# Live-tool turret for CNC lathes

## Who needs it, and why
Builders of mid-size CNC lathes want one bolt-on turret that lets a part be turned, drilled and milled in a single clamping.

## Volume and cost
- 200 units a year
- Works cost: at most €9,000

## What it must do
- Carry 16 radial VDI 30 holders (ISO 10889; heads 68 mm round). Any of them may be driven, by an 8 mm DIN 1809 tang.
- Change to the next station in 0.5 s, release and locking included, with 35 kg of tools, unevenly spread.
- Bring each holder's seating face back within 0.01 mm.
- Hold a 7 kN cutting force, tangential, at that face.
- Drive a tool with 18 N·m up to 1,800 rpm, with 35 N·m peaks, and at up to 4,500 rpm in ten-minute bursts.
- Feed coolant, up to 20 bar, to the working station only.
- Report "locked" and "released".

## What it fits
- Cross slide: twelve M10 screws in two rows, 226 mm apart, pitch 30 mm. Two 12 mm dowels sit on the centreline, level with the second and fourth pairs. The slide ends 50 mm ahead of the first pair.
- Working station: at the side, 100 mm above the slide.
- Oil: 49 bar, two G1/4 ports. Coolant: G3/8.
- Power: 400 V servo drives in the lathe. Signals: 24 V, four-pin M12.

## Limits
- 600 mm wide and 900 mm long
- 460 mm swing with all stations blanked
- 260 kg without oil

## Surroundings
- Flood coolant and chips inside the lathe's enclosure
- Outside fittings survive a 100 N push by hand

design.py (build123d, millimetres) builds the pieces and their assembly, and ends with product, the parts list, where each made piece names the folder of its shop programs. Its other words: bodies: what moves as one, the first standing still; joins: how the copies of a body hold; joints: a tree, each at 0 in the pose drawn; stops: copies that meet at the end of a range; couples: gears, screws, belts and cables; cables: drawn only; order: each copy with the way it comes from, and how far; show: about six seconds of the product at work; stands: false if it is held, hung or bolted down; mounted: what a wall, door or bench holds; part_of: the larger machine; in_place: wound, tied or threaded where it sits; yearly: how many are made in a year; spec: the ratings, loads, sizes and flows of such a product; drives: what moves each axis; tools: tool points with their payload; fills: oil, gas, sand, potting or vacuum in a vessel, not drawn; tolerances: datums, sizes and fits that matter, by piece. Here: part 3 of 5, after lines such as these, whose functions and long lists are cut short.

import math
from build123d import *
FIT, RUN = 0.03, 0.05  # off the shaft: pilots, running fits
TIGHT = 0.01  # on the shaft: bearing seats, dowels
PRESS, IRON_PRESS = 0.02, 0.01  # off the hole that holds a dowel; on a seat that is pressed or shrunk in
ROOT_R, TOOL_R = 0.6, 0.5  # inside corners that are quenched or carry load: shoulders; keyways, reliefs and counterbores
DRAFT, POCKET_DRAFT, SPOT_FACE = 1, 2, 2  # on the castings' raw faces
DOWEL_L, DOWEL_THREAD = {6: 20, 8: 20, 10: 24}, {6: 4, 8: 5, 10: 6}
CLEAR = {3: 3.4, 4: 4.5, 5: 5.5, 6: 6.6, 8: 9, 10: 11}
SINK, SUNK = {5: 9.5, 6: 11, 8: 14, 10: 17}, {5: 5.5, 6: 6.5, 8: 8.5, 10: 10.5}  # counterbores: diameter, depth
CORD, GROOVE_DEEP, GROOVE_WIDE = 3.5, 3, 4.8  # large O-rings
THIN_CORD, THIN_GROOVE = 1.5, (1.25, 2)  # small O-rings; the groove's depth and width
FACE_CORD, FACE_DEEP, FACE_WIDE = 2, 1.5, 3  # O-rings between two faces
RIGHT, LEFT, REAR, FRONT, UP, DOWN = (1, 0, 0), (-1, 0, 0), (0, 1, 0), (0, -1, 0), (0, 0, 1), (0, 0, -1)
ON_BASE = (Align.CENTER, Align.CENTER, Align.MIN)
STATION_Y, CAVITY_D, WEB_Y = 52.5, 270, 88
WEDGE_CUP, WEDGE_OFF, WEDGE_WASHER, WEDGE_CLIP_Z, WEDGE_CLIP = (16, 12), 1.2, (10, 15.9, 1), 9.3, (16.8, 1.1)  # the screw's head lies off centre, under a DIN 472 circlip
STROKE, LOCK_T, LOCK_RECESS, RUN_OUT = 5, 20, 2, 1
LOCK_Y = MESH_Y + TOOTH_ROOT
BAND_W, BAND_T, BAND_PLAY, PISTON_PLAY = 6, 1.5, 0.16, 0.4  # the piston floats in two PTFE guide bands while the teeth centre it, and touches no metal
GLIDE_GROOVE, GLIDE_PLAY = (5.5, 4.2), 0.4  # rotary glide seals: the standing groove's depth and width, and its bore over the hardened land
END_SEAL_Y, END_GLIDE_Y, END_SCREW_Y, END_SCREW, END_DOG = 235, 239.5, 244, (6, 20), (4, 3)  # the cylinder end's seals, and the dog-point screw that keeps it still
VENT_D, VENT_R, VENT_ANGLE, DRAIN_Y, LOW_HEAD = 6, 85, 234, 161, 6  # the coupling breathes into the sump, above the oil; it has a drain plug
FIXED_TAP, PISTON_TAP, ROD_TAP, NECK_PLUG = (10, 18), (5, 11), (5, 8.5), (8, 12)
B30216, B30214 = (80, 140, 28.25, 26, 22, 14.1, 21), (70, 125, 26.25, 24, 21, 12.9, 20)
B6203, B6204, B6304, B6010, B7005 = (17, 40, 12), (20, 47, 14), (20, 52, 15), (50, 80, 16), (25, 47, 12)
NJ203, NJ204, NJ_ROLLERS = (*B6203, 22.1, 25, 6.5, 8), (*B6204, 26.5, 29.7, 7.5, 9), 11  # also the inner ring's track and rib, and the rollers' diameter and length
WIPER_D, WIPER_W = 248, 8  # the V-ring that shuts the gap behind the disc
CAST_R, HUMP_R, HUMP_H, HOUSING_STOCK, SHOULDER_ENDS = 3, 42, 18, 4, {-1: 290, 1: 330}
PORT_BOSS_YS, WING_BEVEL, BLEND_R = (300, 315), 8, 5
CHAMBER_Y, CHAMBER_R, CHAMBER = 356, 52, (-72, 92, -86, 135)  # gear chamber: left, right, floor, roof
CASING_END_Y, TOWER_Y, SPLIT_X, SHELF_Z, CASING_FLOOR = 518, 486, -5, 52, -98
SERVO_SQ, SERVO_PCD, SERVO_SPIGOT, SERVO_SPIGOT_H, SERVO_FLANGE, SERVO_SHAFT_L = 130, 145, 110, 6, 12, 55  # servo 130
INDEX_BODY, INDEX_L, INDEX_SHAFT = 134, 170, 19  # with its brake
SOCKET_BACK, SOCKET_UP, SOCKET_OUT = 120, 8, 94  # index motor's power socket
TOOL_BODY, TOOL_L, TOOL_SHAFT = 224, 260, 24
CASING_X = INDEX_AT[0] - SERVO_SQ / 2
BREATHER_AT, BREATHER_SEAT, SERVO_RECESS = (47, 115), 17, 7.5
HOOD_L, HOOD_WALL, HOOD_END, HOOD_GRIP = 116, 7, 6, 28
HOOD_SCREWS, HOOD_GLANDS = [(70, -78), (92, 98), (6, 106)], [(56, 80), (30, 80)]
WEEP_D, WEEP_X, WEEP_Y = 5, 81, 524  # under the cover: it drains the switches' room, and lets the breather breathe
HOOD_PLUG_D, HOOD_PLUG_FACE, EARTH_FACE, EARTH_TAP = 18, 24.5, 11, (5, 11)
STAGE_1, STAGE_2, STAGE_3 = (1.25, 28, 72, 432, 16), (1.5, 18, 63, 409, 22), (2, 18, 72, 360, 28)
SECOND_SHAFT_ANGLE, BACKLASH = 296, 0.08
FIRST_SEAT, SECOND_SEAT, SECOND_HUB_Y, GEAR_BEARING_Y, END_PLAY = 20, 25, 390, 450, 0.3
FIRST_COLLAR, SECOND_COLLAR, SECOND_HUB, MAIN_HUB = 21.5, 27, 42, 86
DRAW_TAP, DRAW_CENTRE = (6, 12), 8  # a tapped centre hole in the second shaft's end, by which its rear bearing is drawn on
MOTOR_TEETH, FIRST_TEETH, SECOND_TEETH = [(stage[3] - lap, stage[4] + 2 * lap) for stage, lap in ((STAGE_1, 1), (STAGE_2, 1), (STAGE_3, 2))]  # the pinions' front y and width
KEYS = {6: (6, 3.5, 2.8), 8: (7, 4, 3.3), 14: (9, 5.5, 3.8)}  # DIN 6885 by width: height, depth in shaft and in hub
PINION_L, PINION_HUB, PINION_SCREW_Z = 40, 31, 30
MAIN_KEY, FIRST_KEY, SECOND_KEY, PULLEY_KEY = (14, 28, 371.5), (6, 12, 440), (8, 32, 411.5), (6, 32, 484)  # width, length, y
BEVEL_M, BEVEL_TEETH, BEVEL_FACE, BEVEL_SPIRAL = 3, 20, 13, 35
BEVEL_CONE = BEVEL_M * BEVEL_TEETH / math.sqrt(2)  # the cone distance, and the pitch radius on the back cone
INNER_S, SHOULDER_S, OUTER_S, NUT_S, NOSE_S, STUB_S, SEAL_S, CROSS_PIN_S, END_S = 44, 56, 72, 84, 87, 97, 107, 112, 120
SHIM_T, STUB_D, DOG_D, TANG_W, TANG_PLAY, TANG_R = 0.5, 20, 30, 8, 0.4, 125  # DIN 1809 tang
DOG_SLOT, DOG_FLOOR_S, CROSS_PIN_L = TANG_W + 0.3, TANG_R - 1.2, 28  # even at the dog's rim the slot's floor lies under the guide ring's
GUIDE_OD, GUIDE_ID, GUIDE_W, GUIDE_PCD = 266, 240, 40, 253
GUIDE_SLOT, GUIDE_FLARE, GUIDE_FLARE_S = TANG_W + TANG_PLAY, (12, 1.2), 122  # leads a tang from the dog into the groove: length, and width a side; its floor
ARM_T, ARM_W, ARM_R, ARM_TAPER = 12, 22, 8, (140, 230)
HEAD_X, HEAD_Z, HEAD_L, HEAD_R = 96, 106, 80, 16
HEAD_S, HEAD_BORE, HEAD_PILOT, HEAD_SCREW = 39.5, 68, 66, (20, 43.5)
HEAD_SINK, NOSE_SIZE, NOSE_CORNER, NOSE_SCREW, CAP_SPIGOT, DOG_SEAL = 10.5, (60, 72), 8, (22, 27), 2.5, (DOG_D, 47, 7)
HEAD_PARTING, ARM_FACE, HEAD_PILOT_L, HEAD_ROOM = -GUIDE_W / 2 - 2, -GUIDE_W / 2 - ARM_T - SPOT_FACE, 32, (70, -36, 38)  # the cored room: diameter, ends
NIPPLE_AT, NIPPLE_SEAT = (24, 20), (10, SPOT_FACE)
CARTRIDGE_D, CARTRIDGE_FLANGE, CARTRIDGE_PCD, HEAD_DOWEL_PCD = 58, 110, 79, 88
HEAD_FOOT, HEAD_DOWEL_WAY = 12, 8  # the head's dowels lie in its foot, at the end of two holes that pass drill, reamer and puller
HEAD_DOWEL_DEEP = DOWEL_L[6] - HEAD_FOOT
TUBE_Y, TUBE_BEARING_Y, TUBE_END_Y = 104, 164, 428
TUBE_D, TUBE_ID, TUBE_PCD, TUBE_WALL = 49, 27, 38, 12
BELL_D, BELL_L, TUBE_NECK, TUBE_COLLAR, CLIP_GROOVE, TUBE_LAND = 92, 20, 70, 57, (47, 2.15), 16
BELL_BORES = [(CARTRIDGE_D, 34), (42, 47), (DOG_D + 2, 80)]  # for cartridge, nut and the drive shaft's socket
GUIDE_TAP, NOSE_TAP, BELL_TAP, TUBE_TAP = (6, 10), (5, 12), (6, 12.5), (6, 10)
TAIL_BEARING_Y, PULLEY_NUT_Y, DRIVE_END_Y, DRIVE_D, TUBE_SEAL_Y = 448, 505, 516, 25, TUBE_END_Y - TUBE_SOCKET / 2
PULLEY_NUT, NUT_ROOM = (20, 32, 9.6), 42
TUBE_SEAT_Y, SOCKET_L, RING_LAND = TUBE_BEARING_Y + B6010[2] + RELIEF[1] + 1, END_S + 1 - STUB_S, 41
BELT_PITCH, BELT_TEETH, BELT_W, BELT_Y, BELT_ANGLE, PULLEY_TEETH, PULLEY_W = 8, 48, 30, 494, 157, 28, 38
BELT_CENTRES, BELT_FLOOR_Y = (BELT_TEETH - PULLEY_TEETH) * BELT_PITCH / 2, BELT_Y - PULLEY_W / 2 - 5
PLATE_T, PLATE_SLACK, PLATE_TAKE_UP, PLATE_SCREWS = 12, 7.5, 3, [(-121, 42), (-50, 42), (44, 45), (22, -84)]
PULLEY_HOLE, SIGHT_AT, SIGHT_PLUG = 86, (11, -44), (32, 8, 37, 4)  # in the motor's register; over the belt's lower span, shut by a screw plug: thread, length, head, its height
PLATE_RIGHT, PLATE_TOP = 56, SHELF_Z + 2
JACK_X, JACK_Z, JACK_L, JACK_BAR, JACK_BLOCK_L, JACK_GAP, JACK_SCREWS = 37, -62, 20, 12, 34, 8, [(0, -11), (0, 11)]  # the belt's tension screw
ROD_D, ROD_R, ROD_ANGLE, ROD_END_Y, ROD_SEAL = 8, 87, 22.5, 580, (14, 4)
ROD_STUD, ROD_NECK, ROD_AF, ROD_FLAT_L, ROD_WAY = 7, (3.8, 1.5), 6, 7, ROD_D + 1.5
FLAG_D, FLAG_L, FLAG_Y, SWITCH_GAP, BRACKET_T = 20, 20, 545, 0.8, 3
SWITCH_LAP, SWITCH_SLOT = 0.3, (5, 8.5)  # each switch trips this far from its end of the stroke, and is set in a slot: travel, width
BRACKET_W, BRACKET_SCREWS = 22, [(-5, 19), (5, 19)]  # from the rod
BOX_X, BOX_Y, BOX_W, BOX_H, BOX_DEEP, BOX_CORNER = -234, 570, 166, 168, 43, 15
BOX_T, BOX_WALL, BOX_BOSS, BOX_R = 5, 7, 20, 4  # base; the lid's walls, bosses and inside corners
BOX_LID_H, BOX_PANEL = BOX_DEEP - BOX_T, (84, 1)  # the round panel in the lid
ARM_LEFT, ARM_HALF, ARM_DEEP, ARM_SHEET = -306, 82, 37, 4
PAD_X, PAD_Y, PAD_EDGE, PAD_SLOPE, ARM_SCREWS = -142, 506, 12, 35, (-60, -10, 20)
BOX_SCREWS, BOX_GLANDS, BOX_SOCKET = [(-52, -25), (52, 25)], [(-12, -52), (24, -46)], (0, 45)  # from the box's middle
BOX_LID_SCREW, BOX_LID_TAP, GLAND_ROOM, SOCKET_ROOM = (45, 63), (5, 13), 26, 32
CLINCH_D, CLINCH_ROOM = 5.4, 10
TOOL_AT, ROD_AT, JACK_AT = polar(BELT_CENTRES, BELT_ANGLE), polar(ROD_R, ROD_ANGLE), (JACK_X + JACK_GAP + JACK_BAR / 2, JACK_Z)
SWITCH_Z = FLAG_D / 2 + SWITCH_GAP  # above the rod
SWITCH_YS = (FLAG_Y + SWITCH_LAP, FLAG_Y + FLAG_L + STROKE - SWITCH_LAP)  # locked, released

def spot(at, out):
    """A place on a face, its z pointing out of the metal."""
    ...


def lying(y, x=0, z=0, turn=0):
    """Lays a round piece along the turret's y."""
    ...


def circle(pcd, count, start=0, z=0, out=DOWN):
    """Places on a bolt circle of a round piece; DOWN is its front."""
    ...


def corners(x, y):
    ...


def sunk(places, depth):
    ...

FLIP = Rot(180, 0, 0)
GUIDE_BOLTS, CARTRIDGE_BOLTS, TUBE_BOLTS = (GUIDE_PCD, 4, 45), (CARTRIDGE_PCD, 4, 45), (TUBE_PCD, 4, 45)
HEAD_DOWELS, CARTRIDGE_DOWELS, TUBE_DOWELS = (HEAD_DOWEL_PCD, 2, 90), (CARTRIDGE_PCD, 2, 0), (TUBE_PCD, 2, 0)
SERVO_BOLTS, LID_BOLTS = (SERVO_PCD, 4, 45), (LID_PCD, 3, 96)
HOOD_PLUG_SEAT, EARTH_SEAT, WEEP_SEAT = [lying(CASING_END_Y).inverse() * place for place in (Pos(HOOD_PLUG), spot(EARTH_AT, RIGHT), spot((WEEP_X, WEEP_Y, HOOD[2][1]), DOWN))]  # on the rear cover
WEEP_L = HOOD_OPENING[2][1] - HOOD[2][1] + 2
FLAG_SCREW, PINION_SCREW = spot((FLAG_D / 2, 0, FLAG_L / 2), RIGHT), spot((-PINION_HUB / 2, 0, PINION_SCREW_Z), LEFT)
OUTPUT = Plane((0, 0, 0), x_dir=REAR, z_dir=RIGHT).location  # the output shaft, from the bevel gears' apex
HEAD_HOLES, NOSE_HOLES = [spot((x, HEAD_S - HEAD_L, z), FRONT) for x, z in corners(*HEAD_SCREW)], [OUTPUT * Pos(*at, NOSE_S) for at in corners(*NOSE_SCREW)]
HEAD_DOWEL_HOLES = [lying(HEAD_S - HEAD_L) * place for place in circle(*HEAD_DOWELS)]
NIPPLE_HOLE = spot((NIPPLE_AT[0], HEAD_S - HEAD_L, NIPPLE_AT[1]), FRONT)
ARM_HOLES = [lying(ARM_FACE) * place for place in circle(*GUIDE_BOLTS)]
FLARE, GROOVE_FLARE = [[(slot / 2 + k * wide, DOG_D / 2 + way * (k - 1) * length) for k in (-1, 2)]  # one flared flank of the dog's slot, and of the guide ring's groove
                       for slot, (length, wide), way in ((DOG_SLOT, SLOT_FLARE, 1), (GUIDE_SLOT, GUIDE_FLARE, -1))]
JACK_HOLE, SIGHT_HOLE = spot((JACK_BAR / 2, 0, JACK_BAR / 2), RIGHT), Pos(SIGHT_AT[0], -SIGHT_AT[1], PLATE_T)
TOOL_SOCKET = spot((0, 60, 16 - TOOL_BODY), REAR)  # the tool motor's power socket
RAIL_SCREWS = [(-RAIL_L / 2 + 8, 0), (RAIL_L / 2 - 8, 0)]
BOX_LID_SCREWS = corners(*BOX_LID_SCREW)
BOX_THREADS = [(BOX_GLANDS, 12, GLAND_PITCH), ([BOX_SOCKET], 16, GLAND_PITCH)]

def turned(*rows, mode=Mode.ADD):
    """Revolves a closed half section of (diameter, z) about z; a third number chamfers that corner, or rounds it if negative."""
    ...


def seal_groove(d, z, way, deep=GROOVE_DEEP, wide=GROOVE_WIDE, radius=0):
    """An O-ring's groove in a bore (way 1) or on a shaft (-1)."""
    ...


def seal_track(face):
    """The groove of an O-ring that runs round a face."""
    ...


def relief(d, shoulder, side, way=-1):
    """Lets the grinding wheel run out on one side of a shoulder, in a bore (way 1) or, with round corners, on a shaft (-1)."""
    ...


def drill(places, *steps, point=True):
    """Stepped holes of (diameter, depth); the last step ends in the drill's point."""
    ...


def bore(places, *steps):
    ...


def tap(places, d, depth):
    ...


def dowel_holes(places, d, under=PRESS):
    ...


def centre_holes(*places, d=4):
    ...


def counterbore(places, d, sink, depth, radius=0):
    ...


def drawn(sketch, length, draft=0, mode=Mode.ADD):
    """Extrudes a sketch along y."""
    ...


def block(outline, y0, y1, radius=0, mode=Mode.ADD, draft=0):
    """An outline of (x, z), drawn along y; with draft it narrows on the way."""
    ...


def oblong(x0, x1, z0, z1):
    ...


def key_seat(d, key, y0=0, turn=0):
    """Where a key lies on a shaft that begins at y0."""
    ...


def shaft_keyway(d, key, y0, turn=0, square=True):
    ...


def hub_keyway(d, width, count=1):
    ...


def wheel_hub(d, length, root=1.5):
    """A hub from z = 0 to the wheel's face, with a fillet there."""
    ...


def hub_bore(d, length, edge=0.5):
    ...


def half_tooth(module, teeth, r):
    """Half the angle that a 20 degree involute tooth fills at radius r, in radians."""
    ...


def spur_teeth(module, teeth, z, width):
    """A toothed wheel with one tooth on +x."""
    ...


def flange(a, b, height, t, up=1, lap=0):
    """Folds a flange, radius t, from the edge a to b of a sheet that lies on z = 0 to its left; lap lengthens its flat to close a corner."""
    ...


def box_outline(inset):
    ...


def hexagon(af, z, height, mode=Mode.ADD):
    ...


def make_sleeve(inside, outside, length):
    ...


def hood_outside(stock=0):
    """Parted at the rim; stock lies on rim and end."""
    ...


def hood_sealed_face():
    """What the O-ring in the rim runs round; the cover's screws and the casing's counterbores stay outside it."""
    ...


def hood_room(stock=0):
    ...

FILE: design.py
def make_rear_cover():
    """Origin: the turret's axis, in the casing's rear face."""
    with BuildPart() as cover:
        add(hood_outside())
        add(hood_room(), mode=Mode.SUBTRACT)
        extrude(seal_track(hood_sealed_face()), FACE_DEEP, dir=UP, mode=Mode.SUBTRACT)
        bore([WEEP_SEAT], (WEEP_D, WEEP_L))
        counterbore([Pos(x, -z, HOOD_L) for x, z in HOOD_SCREWS], 6, HOOD_L - HOOD_GRIP, HOOD_L)
        bore([Pos(x, -z, HOOD_L) for x, z in HOOD_GLANDS], (12, HOOD_END))  # M12 x 1.5
        bore(sunk([HOOD_PLUG_SEAT], -SPOT_FACE), (HOOD_PLUG_FACE, SPOT_FACE), (HOOD_PLUG_D, SPOT_FACE + HOOD_WALL))
        bore(sunk([EARTH_SEAT], -SPOT_FACE), (EARTH_FACE, SPOT_FACE))
        tap([EARTH_SEAT], *EARTH_TAP)
    return cover.part


# Index gears


def make_main_gear():
    module, _, teeth, y, width = STAGE_3
    hub = y - CHAMBER_Y
    with BuildPart() as gear:
        spur_teeth(module, teeth, hub, width)
        wheel_hub(MAIN_HUB, hub)
        hub_bore(B30214[0] + FIT, hub + width, 1)
        hub_keyway(B30214[0], MAIN_KEY[0], 2)
    return gear.part


def make_second_pinion_shaft():
    d, width = B6204[0] + TIGHT, B6204[2]
    y0, seat, seat_y, end = CHAMBER_Y - width, SECOND_SEAT + PRESS, STAGE_2[3] + STAGE_2[4] - 0.5, GEAR_BEARING_Y + width
    front, root = SECOND_TEETH[0], STAGE_3[0] * (STAGE_3[1] - 2.55)
    rows = [(0, y0), (d, y0, 1), (d, CHAMBER_Y), (SECOND_COLLAR, CHAMBER_Y), (SECOND_COLLAR, front, -ROOT_R), (root, front), (root, SECOND_HUB_Y),
            (seat, SECOND_HUB_Y), (seat, seat_y, 0.5), (d, seat_y), (d, end, 1), (0, end)]
    with BuildPart() as shaft:
        turned(*[(size, y - y0, *edge) for size, y, *edge in rows])
        spur_teeth(*STAGE_3[:2], front - y0, SECOND_TEETH[1])
        relief(B6204[0], width, -1)
        relief(SECOND_SEAT, SECOND_HUB_Y - y0, 1)
        relief(B6204[0], seat_y - y0, 1)
        shaft_keyway(SECOND_SEAT, SECOND_KEY, y0)
        centre_holes(FLIP)
        centre_holes(Pos(0, 0, end - y0), d=DRAW_CENTRE)
        tap([Pos(0, 0, end - y0)], *DRAW_TAP)
    return shaft.part


def make_second_wheel():
    module, _, teeth, y, width = STAGE_2
    hub = y - SECOND_HUB_Y
    with BuildPart() as wheel:
        spur_teeth(module, teeth, hub, width)
        wheel_hub(SECOND_HUB, hub)
        hub_bore(SECOND_SEAT, hub + width)
        hub_keyway(SECOND_SEAT, SECOND_KEY[0])
    return wheel.part


def make_wheel_spacer():
    return make_sleeve(B6204[0] + 0.1, SECOND_COLLAR, GEAR_BEARING_Y - STAGE_2[3] - STAGE_2[4])


def make_first_pinion_shaft():
    d, width = B6203[0] + TIGHT, B6203[2]
    y0, seat, seat_y, end = CHAMBER_Y - width, FIRST_SEAT + PRESS, STAGE_1[3] + STAGE_1[4], GEAR_BEARING_Y + width
    front, root = FIRST_TEETH[0], STAGE_2[0] * (STAGE_2[1] - 2.55)
    rows = [(0, y0), (d, y0, 1), (d, CHAMBER_Y), (FIRST_COLLAR, CHAMBER_Y), (FIRST_COLLAR, front, -ROOT_R), (root, front), (root, STAGE_1[3]),
            (seat, STAGE_1[3], -ROOT_R), (seat, seat_y, 0.5), (d, seat_y), (d, end, 1), (0, end)]
    with BuildPart() as shaft:
        turned(*[(size, y - y0, *edge) for size, y, *edge in rows])
        spur_teeth(*STAGE_2[:2], front - y0, FIRST_TEETH[1])
        relief(B6203[0], width, -1)
        relief(B6203[0], seat_y - y0, 1)
        shaft_keyway(FIRST_SEAT, FIRST_KEY, y0)
        centre_holes(FLIP, Pos(0, 0, end - y0))
    return shaft.part


def make_first_wheel():
    module, _, teeth, _, width = STAGE_1
    with BuildPart() as wheel:
        spur_teeth(module, teeth, 0, width)
        hub_bore(FIRST_SEAT, width, 0.8)
        hub_keyway(FIRST_SEAT, FIRST_KEY[0])
    return wheel.part


def make_motor_pinion():
    with BuildPart() as pinion:
        spur_teeth(*STAGE_1[:2], 0, MOTOR_TEETH[1])
        Cylinder(PINION_HUB / 2, PINION_L, align=ON_BASE)
        hub_bore(INDEX_SHAFT, PINION_L)
        hub_keyway(INDEX_SHAFT, 6)
        bore(sunk([PINION_SCREW], -0.5), (5, 8))  # M5 set screw
    return pinion.part


# Tool drive


def bevel_blank():
    """A mitre gear's cones on its shaft. Origin: their apex."""
    toe, stub = 1 - BEVEL_FACE / BEVEL_CONE, STUB_D - FIT
    on_back = lambda h, f=1: (f * (BEVEL_CONE + h) * math.sqrt(2), f * (BEVEL_CONE - h) / math.sqrt(2))  # diameter and z, h above the pitch cone
    heel, nose, d = on_back(-2.5 * BEVEL_M), on_back(-2.5 * BEVEL_M, toe), B7005[0]
    with BuildPart() as blank:
        turned((0, nose[1]), nose, on_back(BEVEL_M, toe), on_back(BEVEL_M), heel, (32, heel[1], -2), (32, INNER_S - SHIM_T), (d + TIGHT, INNER_S - SHIM_T),
               (d + TIGHT, NUT_S - 1), (d - 2.5, NUT_S - 1), (d - 2.5, NUT_S + 2), (d, NUT_S + 2), (d, STUB_S, 1), (stub, STUB_S, -ROOT_R), (stub, END_S, 1), (0, END_S))
        relief(d, INNER_S - SHIM_T, 1)
        centre_holes(Pos(0, 0, END_S))
    return blank.part


def make_bevel_shaft(hand=1):
    """Spiral mitre gear; the pair, one of each hand, is lapped together."""
    cone, lead, flank = BEVEL_CONE, hand * math.tan(math.radians(BEVEL_SPIRAL)), []
    for h in (-1.2, -0.8, -0.4, 0, 0.4, 0.8, 1.2):
        r = cone + h * BEVEL_M
        angle = math.pi * BEVEL_M / 2 / cone - half_tooth(BEVEL_M, 2 * cone / BEVEL_M, r) + BACKLASH / 2 / cone
        flank.append((r * math.cos(angle) - cone, r * math.sin(angle)))
    with BuildPart() as gap:
        for f in (0.6, 0.7, 0.8, 0.9, 1.01, 1.1):  # of the cone distance
            with BuildSketch(Rot(0, 0, math.degrees(math.sqrt(2) * lead * math.log(f))) * Plane(Vector(1, 0, 1).normalized() * cone * f, x_dir=(1, 0, -1), z_dir=(1, 0, 1)).location):
                with BuildLine():
                    sides = [[(f * h, f * (side * w + lead * (h * h + w * w) / 2 / cone)) for h, w in flank] for side in (1, -1)]
                    for side in sides:
                        Spline(*side)
                    for end in (0, -1):
                        Line(sides[0][end], sides[1][end])
                make_face()
        loft()
    with BuildPart() as shaft:
        add(bevel_blank())
        add([Rot(0, 0, 360 * (k + 0.5) / BEVEL_TEETH) * gap.part for k in range(BEVEL_TEETH)], mode=Mode.SUBTRACT)
        bore([spot((STUB_D, 0, CROSS_PIN_S), RIGHT)], (6, 2 * STUB_D))
    return shaft.part


def make_input_bevel_shaft():
    return make_bevel_shaft(hand=-1)


def make_bevel_spacer():  # ground to preload the pair
    return make_sleeve(B7005[0] + 0.1, 31, OUTER_S - SHOULDER_S)


def head_casting(stock=0):
    """Stock lies on the faces that are machined."""
    front, parting = HEAD_S - HEAD_L, Plane.XZ.offset(-HEAD_PARTING)
    with BuildPart() as casting:
        with BuildPart() as nose:
            block(oblong(0, NOSE_S + 1 + stock, -NOSE_SIZE[1] / 2 - 0.5, NOSE_SIZE[1] / 2 + 0.5), -NOSE_SIZE[0] / 2, NOSE_SIZE[0] / 2, draft=DRAFT)
            fillet(nose.edges().filter_by(Axis.X), NOSE_CORNER)
        with BuildPart() as body:
            for y in (front, HEAD_S + stock):
                block(corners(HEAD_X / 2, HEAD_Z / 2), HEAD_PARTING, y, HEAD_R, draft=DRAFT)
            fillet(body.edges().group_by(Axis.Y)[0], 1.5)
        fillet([edge for edge in casting.edges().filter_by_position(Axis.X, HEAD_X / 2 - 2, HEAD_X / 2) if nose.part.is_inside(edge @ 0.5, 0.01)], CAST_R)
        with BuildSketch(parting) as arms:
            for angle in (GUIDE_BOLTS[2], -GUIDE_BOLTS[2]):
                RectangleRounded(GUIDE_OD - 1, ARM_W, ARM_R, rotation=angle)
        with BuildSketch(parting) as spider:
            add(arms.sketch_local)
            RectangleRounded(HEAD_X, HEAD_Z, HEAD_R)
            fillet([corner for corner in spider.vertices() if abs(corner.X) < HEAD_Z / 2 and arms.sketch_local.distance_to(corner) < TIGHT], BLEND_R)
        drawn(spider.sketch, front - HEAD_PARTING, DRAFT)
        with BuildPart() as roots:  # fillets from the arms' backs to the body
            block(corners(HEAD_X, HEAD_Z), HEAD_PARTING, HEAD_PARTING - 1)
            block(corners(HEAD_X / 2, HEAD_Z / 2), HEAD_PARTING, 0, HEAD_R, draft=DRAFT)
            fillet(roots.faces().sort_by_distance((0, HEAD_PARTING, HEAD_Z - 1))[0].inner_wires()[0].edges(), BLEND_R)
            drawn(arms.sketch, 2 * BLEND_R, DRAFT, Mode.INTERSECT)
        add(lying(0) * turned((ARM_TAPER[0], front), (ARM_TAPER[1], ARM_FACE), (2 * GUIDE_OD, ARM_FACE), (2 * GUIDE_OD, front), mode=Mode.PRIVATE), mode=Mode.SUBTRACT)
        with BuildSketch(parting) as pads:  # seats of the guide ring
            with PolarLocations((GUIDE_OD - 1 - ARM_W) / 2, *GUIDE_BOLTS[1:]):
                RectangleRounded(ARM_W, ARM_W, ARM_R)
        drawn(pads.sketch, stock - GUIDE_W / 2 - HEAD_PARTING, DRAFT)
    return casting.part


def make_bevel_head():
    """Origin: the gears' apex; axes as the turret's."""
    (room, near, far), seat = HEAD_ROOM, B7005[1]
    bores = [(0, -HEAD_X), (HEAD_BORE, -HEAD_X), (HEAD_BORE, near), (room, near), (room, far, 3), (seat, far), (seat, SHOULDER_S), (RING_LAND, SHOULDER_S),
             (RING_LAND, OUTER_S), (seat, OUTER_S), (seat, NOSE_S), (0, NOSE_S)]
    with BuildPart() as head:
        add(head_casting())
        block(oblong(NOSE_S, NOSE_S + 5, -HEAD_Z / 2, HEAD_Z / 2), -HEAD_L, HEAD_L, mode=Mode.SUBTRACT)
        add(OUTPUT * turned(*bores, mode=Mode.PRIVATE), mode=Mode.SUBTRACT)
        bore([lying(HEAD_S)], (HEAD_PILOT, HEAD_PILOT_L))
        counterbore(HEAD_HOLES, 8, HEAD_SINK, HEAD_L)
        bore(HEAD_DOWEL_HOLES, (HEAD_DOWEL_WAY, HEAD_L - HEAD_FOOT), (6, HEAD_L))
        bore(ARM_HOLES, (SINK[6], SPOT_FACE), (CLEAR[6], ARM_T + SPOT_FACE))
        tap(NOSE_HOLES, *NOSE_TAP)
        bore([NIPPLE_HOLE], NIPPLE_SEAT, (6, 15))  # M6
    return head.part


def make_seal_cap():
    t = SEAL_S - NOSE_S
    with BuildPart() as cap:
        with BuildSketch():
            RectangleRounded(*NOSE_SIZE, NOSE_CORNER)
        extrude(amount=t)
        turned((0, 0), (B7005[1] - FIT, 0), (B7005[1] - FIT, -CAP_SPIGOT, 0.5), (0, -CAP_SPIGOT))
        bore([Pos(0, 0, t)], DOG_SEAL[1:], (RING_LAND, t + CAP_SPIGOT))
        counterbore([Pos(*at, t) for at in corners(*NOSE_SCREW)], 5, SUNK[5], t)
    return cap.part


def make_drive_dog():
    length = GUIDE_OD / 2 - STUB_S
    with BuildPart() as dog:
        turned((STUB_D, 0, 0.8), (DOG_D, 0, 1), (DOG_D, length, 1), (0, length), (0, SOCKET_L), (STUB_D, SOCKET_L, -ROOT_R))
        block(oblong(-DOG_SLOT / 2, DOG_SLOT / 2, DOG_FLOOR_S - STUB_S, 2 * length), -DOG_D, DOG_D, TOOL_R, Mode.SUBTRACT)  # DIN 1809 slot
        with BuildPart(mode=Mode.SUBTRACT) as flares:
            with BuildSketch(Plane.XY.offset(DOG_FLOOR_S - STUB_S)):
                with PolarLocations(0, 2):
                    Polygon(*FLARE, *[(-x, y) for x, y in reversed(FLARE)], align=None)
            extrude(amount=length)
            fillet(flares.edges().group_by(Axis.Z)[0], TOOL_R)
        bore([spot((DOG_D, 0, CROSS_PIN_S - STUB_S), RIGHT)], (6 - PRESS, 2 * DOG_D))
    return dog.part


def make_guide_ring():
    """Its groove keeps the idle holders' tangs in line with the dog's slot."""
    near, far = [(GUIDE_W + side * GUIDE_SLOT) / 2 for side in (-1, 1)]
    with BuildPart() as ring:
        turned((GUIDE_ID, 0), (GUIDE_OD, 0, 0.5), (GUIDE_OD, near, 0.5), (2 * TANG_R, near, -TOOL_R), (2 * TANG_R, far, -TOOL_R),
               (GUIDE_OD, far, 0.5), (GUIDE_OD, GUIDE_W, 1), (GUIDE_ID, GUIDE_W))
        bore([spot((GUIDE_OD / 2 + 1, 0, GUIDE_W / 2), RIGHT)], (DOG_D + 1, 20))
        with BuildPart(mode=Mode.SUBTRACT) as flares:
            with BuildSketch(Plane((GUIDE_FLARE_S, 0, GUIDE_W / 2), x_dir=UP, z_dir=RIGHT)):
                with PolarLocations(0, 2):
                    Polygon(*reversed(GROOVE_FLARE), *[(-x, y) for x, y in GROOVE_FLARE], align=None)
            extrude(amount=GUIDE_OD / 2 - GUIDE_FLARE_S)
            fillet(flares.edges().group_by(Axis.X)[0], TOOL_R)
        tap(circle(*GUIDE_BOLTS), *GUIDE_TAP)
    return ring.part


def make_input_cartridge():
    """Origin: the face that the head seats on."""
    t, body, seat = TUBE_Y - STATION_Y - HEAD_S, CARTRIDGE_D - FIT, B7005[1]
    near, far, end = SHOULDER_S - HEAD_S, OUTER_S - HEAD_S, NUT_S - HEAD_S
    with BuildPart() as cartridge:
        turned((seat, -3, 0.5), (HEAD_PILOT - FIT, -3, 0.5), (HEAD_PILOT - FIT, 0), (CARTRIDGE_FLANGE, 0, 0.5), (CARTRIDGE_FLANGE, t, 0.5), (body, t), (body, end, 1),
               (seat, end, 0.5), (seat, far), (RING_LAND, far), (RING_LAND, near), (seat, near))
        relief(seat, near, -1, 1)
        relief(seat, far, 1, 1)
        relief(CARTRIDGE_D, t, 1)
        counterbore(circle(*CARTRIDGE_BOLTS), 6, SUNK[6], t)
        bore([Pos(*at, t) for at in corners(*HEAD_SCREW)], (8, t))  # M8
        drill(circle(*HEAD_DOWELS), (6, HEAD_DOWEL_DEEP + 0.5))
        bore(circle(*CARTRIDGE_DOWELS), (6, t))
    return cartridge.part


def make_support_tube():
    seat, d, end = TUBE_BEARING_Y - TUBE_Y, B6010[0], TUBE_END_Y - TUBE_Y
    clip, (floor, width), (pilot, nut, socket) = seat + B6010[2], CLIP_GROOVE, BELL_BORES
    with BuildPart() as tube:
        turned((pilot[0], 0, 0.8), (BELL_D, 0, 0.5), (BELL_D, BELL_L, 1), (TUBE_NECK, BELL_L, -2), (TUBE_NECK, seat - 8), (TUBE_COLLAR, seat - 2), (TUBE_COLLAR, seat), (d, seat),
               (d, clip), (floor, clip), (floor, clip + width), (d, clip + width), (d, clip + TUBE_LAND), (TUBE_D - FIT, clip + TUBE_LAND + 2), (TUBE_D - FIT, end, 0.8),
               (TUBE_ID, end), (TUBE_ID, socket[1] + 2), socket, (socket[0], nut[1]), nut, (nut[0], pilot[1]), pilot)
        relief(d, seat, 1)
        seal_groove(TUBE_D, TUBE_SEAL_Y - TUBE_Y, -1, *THIN_GROOVE)
        tap(circle(*CARTRIDGE_BOLTS), *BELL_TAP)
        tap(circle(*TUBE_BOLTS, end, UP), *TUBE_TAP)
        dowel_holes(circle(*CARTRIDGE_DOWELS), 6, under=0)
        dowel_holes(circle(*TUBE_DOWELS, end, UP), 6)
    return tube.part

def make_drive_shaft():
    y0 = STATION_Y + STUB_S
    shoulder, end, (d, _, width) = TAIL_BEARING_Y - y0, DRIVE_END_Y - y0, B6304
    step, nut = shoulder + width - 1, PULLEY_NUT_Y - y0
    with BuildPart() as shaft:
        turned((STUB_D, 0, 0.8), (DOG_D, 0, 0.5), (DOG_D, 30), (DRIVE_D, 34), (DRIVE_D, shoulder), (d + TIGHT, shoulder),
               (d + TIGHT, step), (d - FIT, step), (d - FIT, nut - 1.5), (d - 1.6, nut - 1.5), (d - 1.6, nut + 1), (d, nut + 1), (d, end, 0.8), (0, end), (0, SOCKET_L), (STUB_D, SOCKET_L))
        for z in (shoulder, step):
            relief(d, z, 1)
        bore([spot((DOG_D, 0, CROSS_PIN_S - STUB_S), RIGHT)], (6 - PRESS, 2 * DOG_D))
        shaft_keyway(d, PULLEY_KEY, y0, square=False)
        centre_holes(Pos(0, 0, end))
    return shaft.part


def make_tension_block():
    """Its screw pushes the motor plate away from the drive shaft; the plate's own screws then clamp it."""
    with BuildPart() as bar:
        Box(JACK_BAR, JACK_BLOCK_L, JACK_BAR, align=ON_BASE)
        bore([Pos(*at, JACK_BAR) for at in JACK_SCREWS], (CLEAR[5], JACK_BAR))
        bore([JACK_HOLE], (6, JACK_BAR))  # M6
    return bar.part


def make_motor_plate():
    """Pushed to the slack end of its slots, it lets the motor's pulley into the belt clear of the teeth.
    The belt is watched and plucked through the sight hole: 300 Hz is 400 N a span. Origin: the turret's axis."""
    step, motor = JACK_Z + JACK_BLOCK_L / 2 + 2, Pos(TOOL_AT[0], -TOOL_AT[1], PLATE_T)
    outline = [(CASING_X, CASING_FLOOR), (JACK_X, CASING_FLOOR), (JACK_X, step), (PLATE_RIGHT, step), (PLATE_RIGHT, PLATE_TOP), (CASING_X, PLATE_TOP)]
    with BuildPart() as plate:
        with BuildSketch() as blank:
            Polygon(*[(x, -z) for x, z in reversed(outline)], align=None)
            fillet(blank.vertices(), 3)
            with Locations(*[(x + (PLATE_TAKE_UP - PLATE_SLACK) / 2, -z) for x, z in PLATE_SCREWS]):
                SlotCenterToCenter(PLATE_SLACK + PLATE_TAKE_UP, CLEAR[8], mode=Mode.SUBTRACT)
        extrude(amount=PLATE_T)
        bore([motor], (SERVO_SPIGOT, SERVO_RECESS), (PULLEY_HOLE, PLATE_T))
        bore([motor * place for place in circle(*SERVO_BOLTS, out=UP)], (8, PLATE_T))  # M8
        bore([SIGHT_HOLE], (SIGHT_PLUG[0], PLATE_T))  # M32 x 1.5
    return plate.part


# Lock switches and terminal box


def make_signal_rod():
    length, d, (neck, run_out) = ROD_END_Y - LOCK_Y - LOCK_T, ROD_TAP[0], ROD_NECK
    with BuildPart() as rod:
        turned((0, -ROD_STUD), (d, -ROD_STUD, 0.6), (d, -run_out), (neck, -run_out), (neck, 0), (ROD_D, 0, 0.6), (ROD_D, length, 1), (0, length))
        with Locations(*[(side * (ROD_AF + ROD_D) / 2, 0, length) for side in (1, -1)]):  # spanner flats
            Box(ROD_D, ROD_D, 2 * ROD_FLAT_L, mode=Mode.SUBTRACT)
    return rod.part


def make_switch_flag():
    with BuildPart() as flag:
        turned((ROD_D + 0.1, 0), (FLAG_D, 0, 0.3), (FLAG_D, FLAG_L, 0.3), (ROD_D + 0.1, FLAG_L))
        bore(sunk([FLAG_SCREW], -1), (5, FLAG_D / 2))  # M5 set screw
    return flag.part


def make_switch_bracket():
    """Origin: the signal rod, in the casing's rear face."""
    bend = -(SWITCH_Z + 8 - BRACKET_T)
    with BuildPart() as bracket:
        with BuildSketch():
            Polygon(*oblong(-BRACKET_W / 2, BRACKET_W / 2, bend, 26), align=None)
        extrude(amount=BRACKET_T)
        flange((-BRACKET_W / 2, bend), (BRACKET_W / 2, bend), SWITCH_YS[1] + 14 - CASING_END_Y, BRACKET_T)
        bore([FLIP], (ROD_D + 1, BRACKET_T))
        bore([Pos(*at, BRACKET_T) for at in BRACKET_SCREWS], (CLEAR[5], BRACKET_T))
        with BuildSketch(Plane.XZ.offset(-bend)):  # sensor M8
            with Locations(*[(0, y - CASING_END_Y) for y in SWITCH_YS]):
                SlotCenterToCenter(*SWITCH_SLOT, rotation=90)
        extrude(amount=3 * BRACKET_T, mode=Mode.SUBTRACT)
    return bracket.part


def box_opening():
    """The lid's inside at the rim. It runs round the screws' bosses, so that the screws stay outside the seal."""
    with BuildSketch() as opening:
        Polygon(*box_outline(BOX_WALL), align=None)
        with Locations(*corners(BOX_LID_SCREW[0], BOX_LID_SCREW[1] + BOX_BOSS / 2)):
            SlotCenterToCenter(BOX_BOSS, BOX_BOSS, rotation=90, mode=Mode.SUBTRACT)
        fillet(opening.vertices().filter_by(lambda corner: abs(corner.Y) > BOX_LID_SCREW[1] + 1 or abs(corner.X) > BOX_W / 2 - BOX_CORNER), BOX_R)
    return opening.sketch


def box_casting(stock=0):
    """Parted at the rim, on which the stock lies."""
    with BuildPart() as casting:
        with BuildSketch(Plane.XY.offset(-stock)) as outline:
            Polygon(*box_outline(-stock * math.tan(math.radians(DRAFT))), align=None)
            fillet(outline.vertices(), BLEND_R)
        extrude(amount=BOX_LID_H + stock, taper=DRAFT)
        fillet(casting.edges().group_by(Axis.Z)[-1], CAST_R)
    return casting.part


def box_room(stock=0):
    with BuildPart() as room:
        extrude(Pos(0, 0, -stock) * box_opening(), BOX_LID_H - BOX_WALL + stock, taper=DRAFT)
        fillet(room.edges().group_by(Axis.Z)[-1], CAST_R)
    return room.part


def box_sealed_face():
    """What the O-ring in the lid's rim runs round."""
    return offset(box_opening(), BOX_WALL / 2, mode=Mode.PRIVATE)


def make_box_lid():
    """Origin: the middle of the rim."""
    with BuildPart() as lid:
        add(box_casting())
        add(box_room(), mode=Mode.SUBTRACT)
        bore([Pos(0, 0, BOX_LID_H)], BOX_PANEL)
        extrude(seal_track(box_sealed_face()), FACE_DEEP, dir=UP, mode=Mode.SUBTRACT)
        tap([spot((*at, 0), DOWN) for at in BOX_LID_SCREWS], *BOX_LID_TAP)
    return lid.part


def make_box_base():
    with BuildPart() as base:
        with BuildSketch() as outline:
            Polygon(*box_outline(0), align=None)
            fillet(outline.vertices(), BLEND_R)
        extrude(amount=BOX_T)
        for places, d, *_ in ((BOX_LID_SCREWS, CLEAR[5]), (RAIL_SCREWS + BOX_SCREWS, CLINCH_D), *BOX_THREADS):
            bore([Pos(*at, BOX_T) for at in places], (d, BOX_T))
    return base.part


def make_box_arm():
    """Origin: behind the middle of the terminal box."""
    t = ARM_SHEET
    left, right, half = ARM_LEFT - BOX_X + 2 * t, PAD_X - BOX_X - 2 * t, ARM_HALF - 2 * t
    reach = BOX_Y + BOX_DEEP - PAD_Y
    with BuildPart() as arm:
        with BuildSketch():
            Polygon(*oblong(left, right, -half, half), align=None)
        extrude(amount=t)
        flange((left, -half), (right, -half), ARM_DEEP, t, lap=2 * t)
        flange((right, half), (left, half), ARM_DEEP, t, lap=2 * t)
        flange((left, half), (left, -half), ARM_DEEP, t, lap=t - 0.4)
        flange((right, -ARM_SCREWS[-1] - 12), (right, -ARM_SCREWS[0] + 10), reach + 11 + t, t, -1)  # leg to the casing
        bore([spot((PAD_X - BOX_X, -z, -reach), RIGHT) for z in ARM_SCREWS], (CLEAR[8], t))
        for places, d in ((BOX_LID_SCREWS, CLEAR[5]), (BOX_SCREWS, CLEAR[4]), (RAIL_SCREWS, CLINCH_ROOM), (BOX_GLANDS, GLAND_ROOM), ([BOX_SOCKET], SOCKET_ROOM)):
            bore([Pos(*at, t) for at in places], (d, t))
    return arm.part


# Bought parts


def servo_case(body, length, shaft):
    """Servo 130: flange on z = 0, shaft toward +z."""
    with BuildSketch() as plate:
        Rectangle(SERVO_SQ, SERVO_SQ)
        Circle(82.5, mode=Mode.INTERSECT)
    extrude(plate.sketch, -SERVO_FLANGE)
    with BuildSketch(Plane.XY.offset(-SERVO_FLANGE)) as stator:
        Circle(SERVO_SQ / 2 - 1.5)
        for turn in (0, 90):
            RectangleRounded(SERVO_SQ - 1, 82, 4, rotation=turn)
    extrude(stator.sketch, SERVO_FLANGE - body)
    with Locations(*[Rot(0, 0, 90 * k) * Pos(SERVO_SQ / 2, y, -(body - 30 + SERVO_FLANGE) / 2) for k in range(4) for y in (-25, 25)]):
        Box(7, 6, body - 30 - SERVO_FLANGE, mode=Mode.SUBTRACT)
    turned((0, SERVO_SPIGOT_H), (SERVO_SPIGOT - FIT, SERVO_SPIGOT_H, 0.5), (SERVO_SPIGOT - FIT, 0), (78, 0), (78, -length, 4), (0, -length))  # spigot and encoder cover
    bore(circle(*SERVO_BOLTS, out=UP), (9, SERVO_FLANGE))
    bore([Pos(0, 0, SERVO_SPIGOT_H)], (shaft + 0.1, body - 10))


def make_index_motor_case():
    with BuildPart() as case:
        servo_case(INDEX_BODY, INDEX_L, INDEX_SHAFT)
        with Locations(Plane((-60, SOCKET_UP, -SOCKET_BACK), x_dir=UP, z_dir=LEFT).location):  # power socket
            Box(28, 32, SOCKET_OUT - 64, align=ON_BASE)
            with Locations((0, 0, SOCKET_OUT - 64)):
                Box(32, 34, 3, align=ON_BASE)
                Cylinder(14, 16, align=ON_BASE)
                with GridLocations(26, 28, 2, 2):  # its screws' heads
                    Cylinder(2.5, 5, align=ON_BASE)
            Box(42, 32, 9, align=ON_BASE)  # its foot
            with GridLocations(35, 24, 2, 2):
                Cylinder(2.5, 11, align=ON_BASE)
        with Locations(spot((-30, 0, 18 - INDEX_L), LEFT)):  # encoder socket
            Cylinder(9, 26, align=ON_BASE)
        with Locations((0, SERVO_SQ / 2 - 0.5, -38)):  # rating plate
            Box(30, 1, 27)
        with Locations(spot((35, SERVO_SQ / 2 - 2, 4 - INDEX_BODY), REAR)):  # earth screw
            Cylinder(3.5, 5, align=ON_BASE)
    return case.part


def make_tool_motor_case():
    with BuildPart() as case:
        servo_case(TOOL_BODY, TOOL_L, TOOL_SHAFT)
        with Locations(TOOL_SOCKET):
            Box(30, 30, 10, align=ON_BASE)
            Cylinder(14, 24, align=ON_BASE)
        with Locations(spot((0, 30, 18 - TOOL_L), REAR)):  # encoder socket
            Cylinder(9, 26, align=ON_BASE)
    return case.part


def make_motor_shaft(d, key, body):
    with BuildPart() as shaft:
        turned((0, SERVO_SHAFT_L), (d, SERVO_SHAFT_L, 0.8), (d, SERVO_SPIGOT_H + 10.1 - body), (0, SERVO_SPIGOT_H + 10.1 - body))
        add(key_seat(d, (key, 36, SERVO_SHAFT_L - 21)) * make_key(key, 36))
    return shaft.part


def make_taper_cup(bearing):
    d, outside, total, _, width, roller, _ = bearing
    middle = (d + outside) / 2 + roller * 1.03 + 0.15  # raceway beside the rollers' middle
    slope, at = 2 * math.tan(math.radians(16)), total - 0.53 * bearing[3]
    with BuildPart() as cup:
        turned((middle - slope * at, 0), (outside, 0, 1.2), (outside, width), (middle + slope * (width - at), width))
    return cup.part


def make_taper_cone(bearing):
    d, outside, total, width, _, roller, count = bearing
    mean, at, half = (d + outside) / 2, total - 0.53 * width, 0.34 * width
    small, large = [mean - roller * 1.03 + 0.4 + 2 * side * half * math.tan(math.radians(12.4)) for side in (-1, 1)]
    swell, flare = half * math.tan(math.radians(1.8)), 0.82 * width * math.tan(math.radians(14.2))
    with BuildPart() as cone:
        turned((d, total - width), (small + 3, total - width), (small + 3, at - half), (small, at - half), (large, at + half), (large + 9, at + half), (large + 9, total), (d, total, 1.5))
        with Locations(*[Rot(0, 0, 360 * k / count) * Pos(mean / 2, 0, at) * Rot(0, 14.2, 0) for k in range(count)]):
            Cone(roller / 2 - swell, roller / 2 + swell, 2 * half)
        turned((mean + 2 - flare, at - 0.41 * width), (mean + 5 - flare, at - 0.41 * width), (mean + 5 + flare, at + 0.41 * width), (mean + 2 + flare, at + 0.41 * width))  # cage
    return cone.part


def make_sealed_outer(d, outside, width):
    mean, rim = (d + outside) / 2, 0.2 * (outside - d)
    race, lip = mean + rim, mean - rim + 0.1
    with BuildPart() as ring:
        turned((race, 0), (outside, 0, 0.6), (outside, width, 0.6), (race, width), (race, 0.97 * width), (lip, 0.97 * width), (lip, 0.85 * width), (race, 0.85 * width),
               (race, 0.15 * width), (lip, 0.15 * width), (lip, 0.03 * width), (race, 0.03 * width))
    return ring.part


def make_sealed_inner(d, outside, width):
    mean, rim = (d + outside) / 2, 0.2 * (outside - d)
    land, balls = mean - rim, mean + rim - 0.1
    with BuildPart() as ring:
        turned((d, 0, 0.6), (land, 0), (land, 0.16 * width), (balls, 0.16 * width), (balls, 0.84 * width), (land, 0.84 * width), (land, width), (d, width, 0.6))
    return ring.part


def make_roller_outer(d, outside, width, track, rib, roller, length):
    """Type NJ: rollers and cage stay between the outer ring's two ribs."""
    mean, near, far = track + roller + RUN, (width - length) / 2, (width + length) / 2
    race, lip = track + 2 * roller - RUN, mean + 0.6 * roller
    with BuildPart() as ring:
        turned((lip, 0), (outside, 0, 0.6), (outside, width, 0.6), (lip, width), (lip, far), (race, far), (race, near), (lip, near))
        turned(*oblong(mean - 1.5, mean + 1.5, 1, width - 1))  # cage
        with Locations((0, 0, width / 2)):
            with PolarLocations(mean / 2, NJ_ROLLERS):
                Cylinder(roller / 2, length)
    return ring.part


def make_roller_inner(d, outside, width, track, rib, roller, length):
    """Its plain end, on z = 0, slides into the rollers; its one rib stops on their ends."""
    stop = (width + length) / 2 + FIT
    with BuildPart() as ring:
        turned((d, 0, 0.3), (track - 1.5, 0), (track, 1.8), (track, stop), (rib, stop), (rib, width), (d, width, 0.6))
    return ring.part


def make_angular_outer(d, outside, width, ball=6.4):
    mean = (d + outside) / 2
    with BuildPart() as ring:
        turned((mean + 0.4 * ball, 0), (outside, 0, 0.6), (outside, width, 0.6), (mean + 0.94 * ball, width), (mean + 0.94 * ball, width / 2), (mean + 0.4 * ball, width / 2))
        with Locations((0, 0, width / 2)):
            Torus(mean / 2, 0.51 * ball, mode=Mode.SUBTRACT)
    return ring.part


def make_angular_inner(d, outside, width, ball=6.4, count=15):
    mean = (d + outside) / 2
    with BuildPart() as ring:
        turned((d, 0, 0.6), (mean - 0.6 * ball, 0), (mean - 0.6 * ball, width), (d, width, 0.6))
        turned(*oblong(mean - 1.5, mean + 1.5, 1, width - 1))  # cage
        with Locations((0, 0, width / 2)):
            with PolarLocations(mean / 2, count):
                Sphere(ball / 2)
    return ring.part


def make_lock_nut(d, outside, width, slot):
    with BuildPart() as nut:
        turned((d, 0), (outside, 0, slot / 2), (outside, width, 0.5), (d, width))
        with PolarLocations(outside / 2, 3, 60):
            Box(0.8 * slot, slot, 3 * width, mode=Mode.SUBTRACT)
        bore([Rot(0, 0, 120 * k) * spot((outside / 2 + 1, 0, 0.6 * width), RIGHT) for k in range(3)], (slot, 2), (slot / 2, 3))  # locking screws
    return nut.part


def make_pulley_nut(d, outside, width):
    with BuildPart() as nut:
        turned((d, 0), (outside, 0, 0.8), (outside, width - 3, 0.5), (outside - 5, width - 3), (outside - 5, width, 1), (d, width))  # the collar holds the nylon ring
        with PolarLocations(outside / 2, 4):
            Box(4, 5, 2 * width, mode=Mode.SUBTRACT)
    return nut.part


def make_lip_seal(d, outside, width):
    """The air side lies on z = 0."""
    h = outside - d
    section = [(0.93, 0), (1, 0.1), (1, 0.9), (0.93, 1), (0.72, 1), (0.72, 0.28), (0.3, 0.28), (0.25, 0.42), (0.36, 0.6), (0.36, 0.88), (0.23, 0.95), (0, 0.72), (0.18, 0.28), (0.2, 0)]
    with BuildPart() as seal:
        turned(*[(d + a * h, b * width) for a, b in section])
    return seal.part


def make_glide_seal(d):
    """A PTFE ring and the O-ring that presses it, drawn as one"""
    ring, half = d + 5, GLIDE_GROOVE[1] / 2 - 0.1
    with BuildPart() as seal:
        turned(*oblong(d, ring, -half, half))
        Torus((ring + CORD) / 2 - 0.1, CORD / 2)
    return seal.part


def make_guide_band(inside):
    """Tape cut to length, with a slanted gap that lets the oil by."""
    with BuildPart() as band:
        turned(*oblong(inside, inside + 2 * BAND_T, -BAND_W / 2, BAND_W / 2))
        with Locations(Pos(0, -inside / 2) * Rot(0, 45, 0)):
            Box(BAND_W / 2, 3 * BAND_W, 3 * BAND_W, mode=Mode.SUBTRACT)
    return band.part


def make_wiper():
    """V-ring, form L: its lip lies on z = 0."""
    with BuildPart() as wiper:
        turned(*[(WIPER_D + over, z) for over, z in ((0, 2.2), (12, 0), (13, 0.8), (3.5, 3.2), (8, 3.6), (8, WIPER_W), (0, WIPER_W))])
    return wiper.part


def make_o_ring(d, cord=CORD):
    with BuildPart() as ring:
        Torus((d + cord) / 2, cord / 2)
    return ring.part


def make_laid_ring(face):
    line = face.wire()
    with BuildPart() as ring:
        with BuildSketch(Plane(line @ 0, z_dir=line % 0)):
            Circle(FACE_CORD / 2)
        sweep(path=line)
    return ring.part


def make_breather():
    with BuildPart() as breather:
        turned((0, -8), (10, -8, 0.6), (10, 4), (11, 4), (9, 14, 1), (0, 14))  # thread and sintered cap
        hexagon(13, 0, 4)
        bore([spot((0, 0, -8), DOWN)], (5, 19))
    return breather.part


def make_grease_nipple():
    with BuildPart() as nipple:
        turned((0, 3), (2.5, 3), (2.5, -5.5), (6, -5.5, 0.6), (6, 3), (4.9, 4.4), (4.9, 5.8), (6.5, 6.8), (6.5, 7.9), (3.2, 10.5), (2, 10.5), (2, 10), (0, 10))
        with BuildSketch():
            RegularPolygon(3.5, 6, major_radius=False, rotation=30)
        extrude(amount=3)
        with Locations((0, 0, 9.6)):  # check ball
            Sphere(0.9)
    return nipple.part


def make_cup(inside, outside, length, end, edge):
    """A cap that is open at z = 0."""
    with BuildPart() as cup:
        turned((inside, 0), (outside, 0), (outside, length, edge), (0, length), (0, length - end), (inside, length - end))
    return cup.part


def make_socket_cap():
    with BuildPart() as cap:
        turned((28, 0), (31, 0), (31, 12), (35, 12), (35, 15, 0.8), (0, 15), (0, 12), (28, 12))
    return cap.part


def make_fitting(thread, core, af, passage):
    with BuildPart() as fitting:
        turned((0, -12), (thread, -12, 0.8), (thread, 0), (af, 0), (af, 2), (14.3, 2), (14.3, 21), (9.5, 24), (0, 24))  # 9/16-18 flare end
        hexagon(af, 2, 7)
        bore([Pos(0, 0, 24)], (passage, 36))
    return fitting.part


def pulley_teeth():
    r = PULLEY_TEETH * BELT_PITCH / 2 / math.pi - 0.69
    with BuildSketch() as groove:
        Polygon((0.3, 3.3), (-1.7, 2.6), (-3.6, 1.5), (-3.6, -1.5), (-1.7, -2.6), (0.3, -3.3), align=None)
    with BuildSketch() as wheel:
        Circle(r)
        with PolarLocations(r, PULLEY_TEETH):
            add(groove.sketch, mode=Mode.SUBTRACT)
    extrude(wheel.sketch, PULLEY_W / 2, both=True)


def make_motor_pulley():
    with BuildPart() as pulley:
        pulley_teeth()
        Cylinder(20, PULLEY_W / 2 + 10, align=ON_BASE)
        Hole(TOOL_SHAFT / 2)
        hub_keyway(TOOL_SHAFT, 8)
        bore([spot((-21, 0, PULLEY_W / 2 + 5), LEFT)], (5, 12))
    return pulley.part


def make_shaft_pulley():
    hub, half = TAIL_BEARING_Y + B6304[2] - BELT_Y, PULLEY_W / 2
    with BuildPart() as pulley:
        pulley_teeth()
        turned((0, hub), (29, hub), (29, hub + 2), (40, hub + 4), (40, -half), (75, -half), (75, 2 - half), (0, 2 - half))
        turned(*oblong(0, 75, half - 2, half))
        bore([Pos(0, 0, half)], (NUT_ROOM, BELT_Y + half - PULLEY_NUT_Y), (B6304[0], half - hub))
        hub_keyway(B6304[0], PULLEY_KEY[0])
    return pulley.part


def make_belt():
    r = PULLEY_TEETH * BELT_PITCH / 2 / math.pi
    half = [(0.96, 3.86), (1.77, 3.3), (2.37, 2.25), (2.9, 0.69)]  # along the belt, and inside its pitch line

    def point(s, depth):
        if s < BELT_CENTRES:
            return s - BELT_CENTRES / 2, r - depth
        turn = (s - BELT_CENTRES) / r
        return BELT_CENTRES / 2 + (r - depth) * math.sin(turn), (r - depth) * math.cos(turn)

    side = [point((k + 0.5) * BELT_PITCH + u, depth) for k in range(BELT_TEETH // 2) for u, depth in [(-u, depth) for u, depth in half[::-1]] + half]
    with BuildPart() as belt:
        with BuildSketch():
            SlotCenterToCenter(BELT_CENTRES, 2 * r + 3.1)
            Polygon(*(side + [(-x, -y) for x, y in side])[::-1], align=None, mode=Mode.SUBTRACT)
        extrude(amount=BELT_W / 2, both=True)
    return belt.part


def make_cap_screw(d, length, low=False):
    head, key = {5: (8.5, 4), 6: (10, 5), 8: (13, 6), 10: (16, 7 if low else 8)}[d]
    height = LOW_HEAD if low else d
    with BuildPart() as screw:
        turned((0, -length), (d, -length, 0.6), (d, 0), (head, 0), (head, height, 0.09 * d), (0, height))
        hexagon(key, height, -0.55 * height, Mode.SUBTRACT)
    return screw.part


def make_countersunk_screw(d, length):
    with BuildPart() as screw:
        turned((0, -length), (d, -length, 0.1 * d), (d, -0.62 * d), (2.24 * d, 0), (0, 0))
        hexagon(0.6 * d, 0, -0.44 * d, Mode.SUBTRACT)
    return screw.part


def make_flat_screw(d, length):
    with BuildPart() as screw:
        turned((0, -length), (d, -length, 0.6), (d, 0), (2 * d, 0), (2 * d, d / 4, 0.4), (0, d / 4))
        hexagon(d / 2, d / 4, -d / 2, Mode.SUBTRACT)
    return screw.part


def make_button_screw(d, length):
    head, key = {3: (5.7, 2), 4: (7.6, 2.5), 8: (14, 5)}[d]
    with BuildPart() as screw:
        with BuildSketch(Plane.XZ):
            with BuildLine():
                Polyline((0.22 * head, 0.55 * d), (0, 0.55 * d), (0, -length), (0.38 * d, -length), (d / 2, 0.12 * d - length), (d / 2, 0), (head / 2, 0), (head / 2, 0.08 * d))
                RadiusArc((0.22 * head, 0.55 * d), (head / 2, 0.08 * d), 0.6 * head)
            make_face()
        revolve(axis=Axis.Z)
        hexagon(key, 0.55 * d, -0.33 * d, Mode.SUBTRACT)
    return screw.part


def make_socket_plug(d, length, key):
    """Set screws and gallery plugs: the outer end lies on z = 0."""
    with BuildPart() as plug:
        turned((0, -length), (d, -length, 0.6), (d, 0), (0, 0))
        hexagon(key, 0, -0.45 * length, Mode.SUBTRACT)
    return plug.part


def make_dog_screw():
    (d, length), (dog, dog_l) = END_SCREW, END_DOG
    with BuildPart() as screw:
        turned((0, -length), (dog, -length, 0.3), (dog, dog_l - length), (d, dog_l - length, 0.5), (d, 0), (0, 0))
        hexagon(d / 2, 0, -3.5, Mode.SUBTRACT)
    return screw.part


def make_dowel(d, length):
    with BuildPart() as dowel:
        turned((0, 0), (d + TIGHT, 0, 0.6), (d + TIGHT, length, 0.6), (0, length))
    return dowel.part


def make_pull_dowel(d):
    with BuildPart() as pin:
        add(make_dowel(d, DOWEL_L[d]))
        tap([Pos(0, 0, DOWEL_L[d])], DOWEL_THREAD[d], d)
    return pin.part


def make_key(width, length):
    with BuildPart() as key:
        with BuildSketch():
            SlotOverall(length, width)
        extrude(amount=KEYS[width][0])
        chamfer(key.edges().filter_by(Plane.XY), TOOL_R)
    return key.part


def make_square_key(width, length):
    with BuildPart() as key:
        Box(length, width, KEYS[width][0], align=ON_BASE)
        chamfer(key.edges().filter_by(Axis.X), TOOL_R)
    return key.part


def make_bore_circlip():
    r = WEDGE_CLIP[0] / 2
    with BuildPart() as clip:
        with BuildSketch():
            Circle(r)
            with Locations((0.4, 0)):
                Circle(r - 1.6, mode=Mode.SUBTRACT)
            with PolarLocations(r - 2, 2, -35, 140):
                Circle(1.8)
                Circle(0.85, mode=Mode.SUBTRACT)
            with Locations((r, 0)):
                Rectangle(r, 4.2, mode=Mode.SUBTRACT)
        extrude(amount=1)
    return clip.part


def make_circlip():
    with BuildPart() as clip:
        with BuildSketch():
            with Locations((-1, 0)):
                Circle(27.6)
            with Locations((27, 4.5), (27, -4.5)):
                Circle(3.4)
                Circle(1.25, mode=Mode.SUBTRACT)
            Circle(CLIP_GROOVE[0] / 2, mode=Mode.SUBTRACT)
            with Locations((27, 0)):
                Rectangle(12, 3, mode=Mode.SUBTRACT)
        extrude(amount=2)
    return clip.part


def make_blind_nut():
    with BuildPart() as nut:
        turned((4, -1.4), (CLINCH_D, -1.4), (CLINCH_D, 0), (8, 0), (8, 1.5), (5.2, 1.5), (5.2, 9.8, 0.5), (0, 9.8), (0, 8.5), (3.3, 8), (3.3, 5.7), (4, 5.7))
    return nut.part
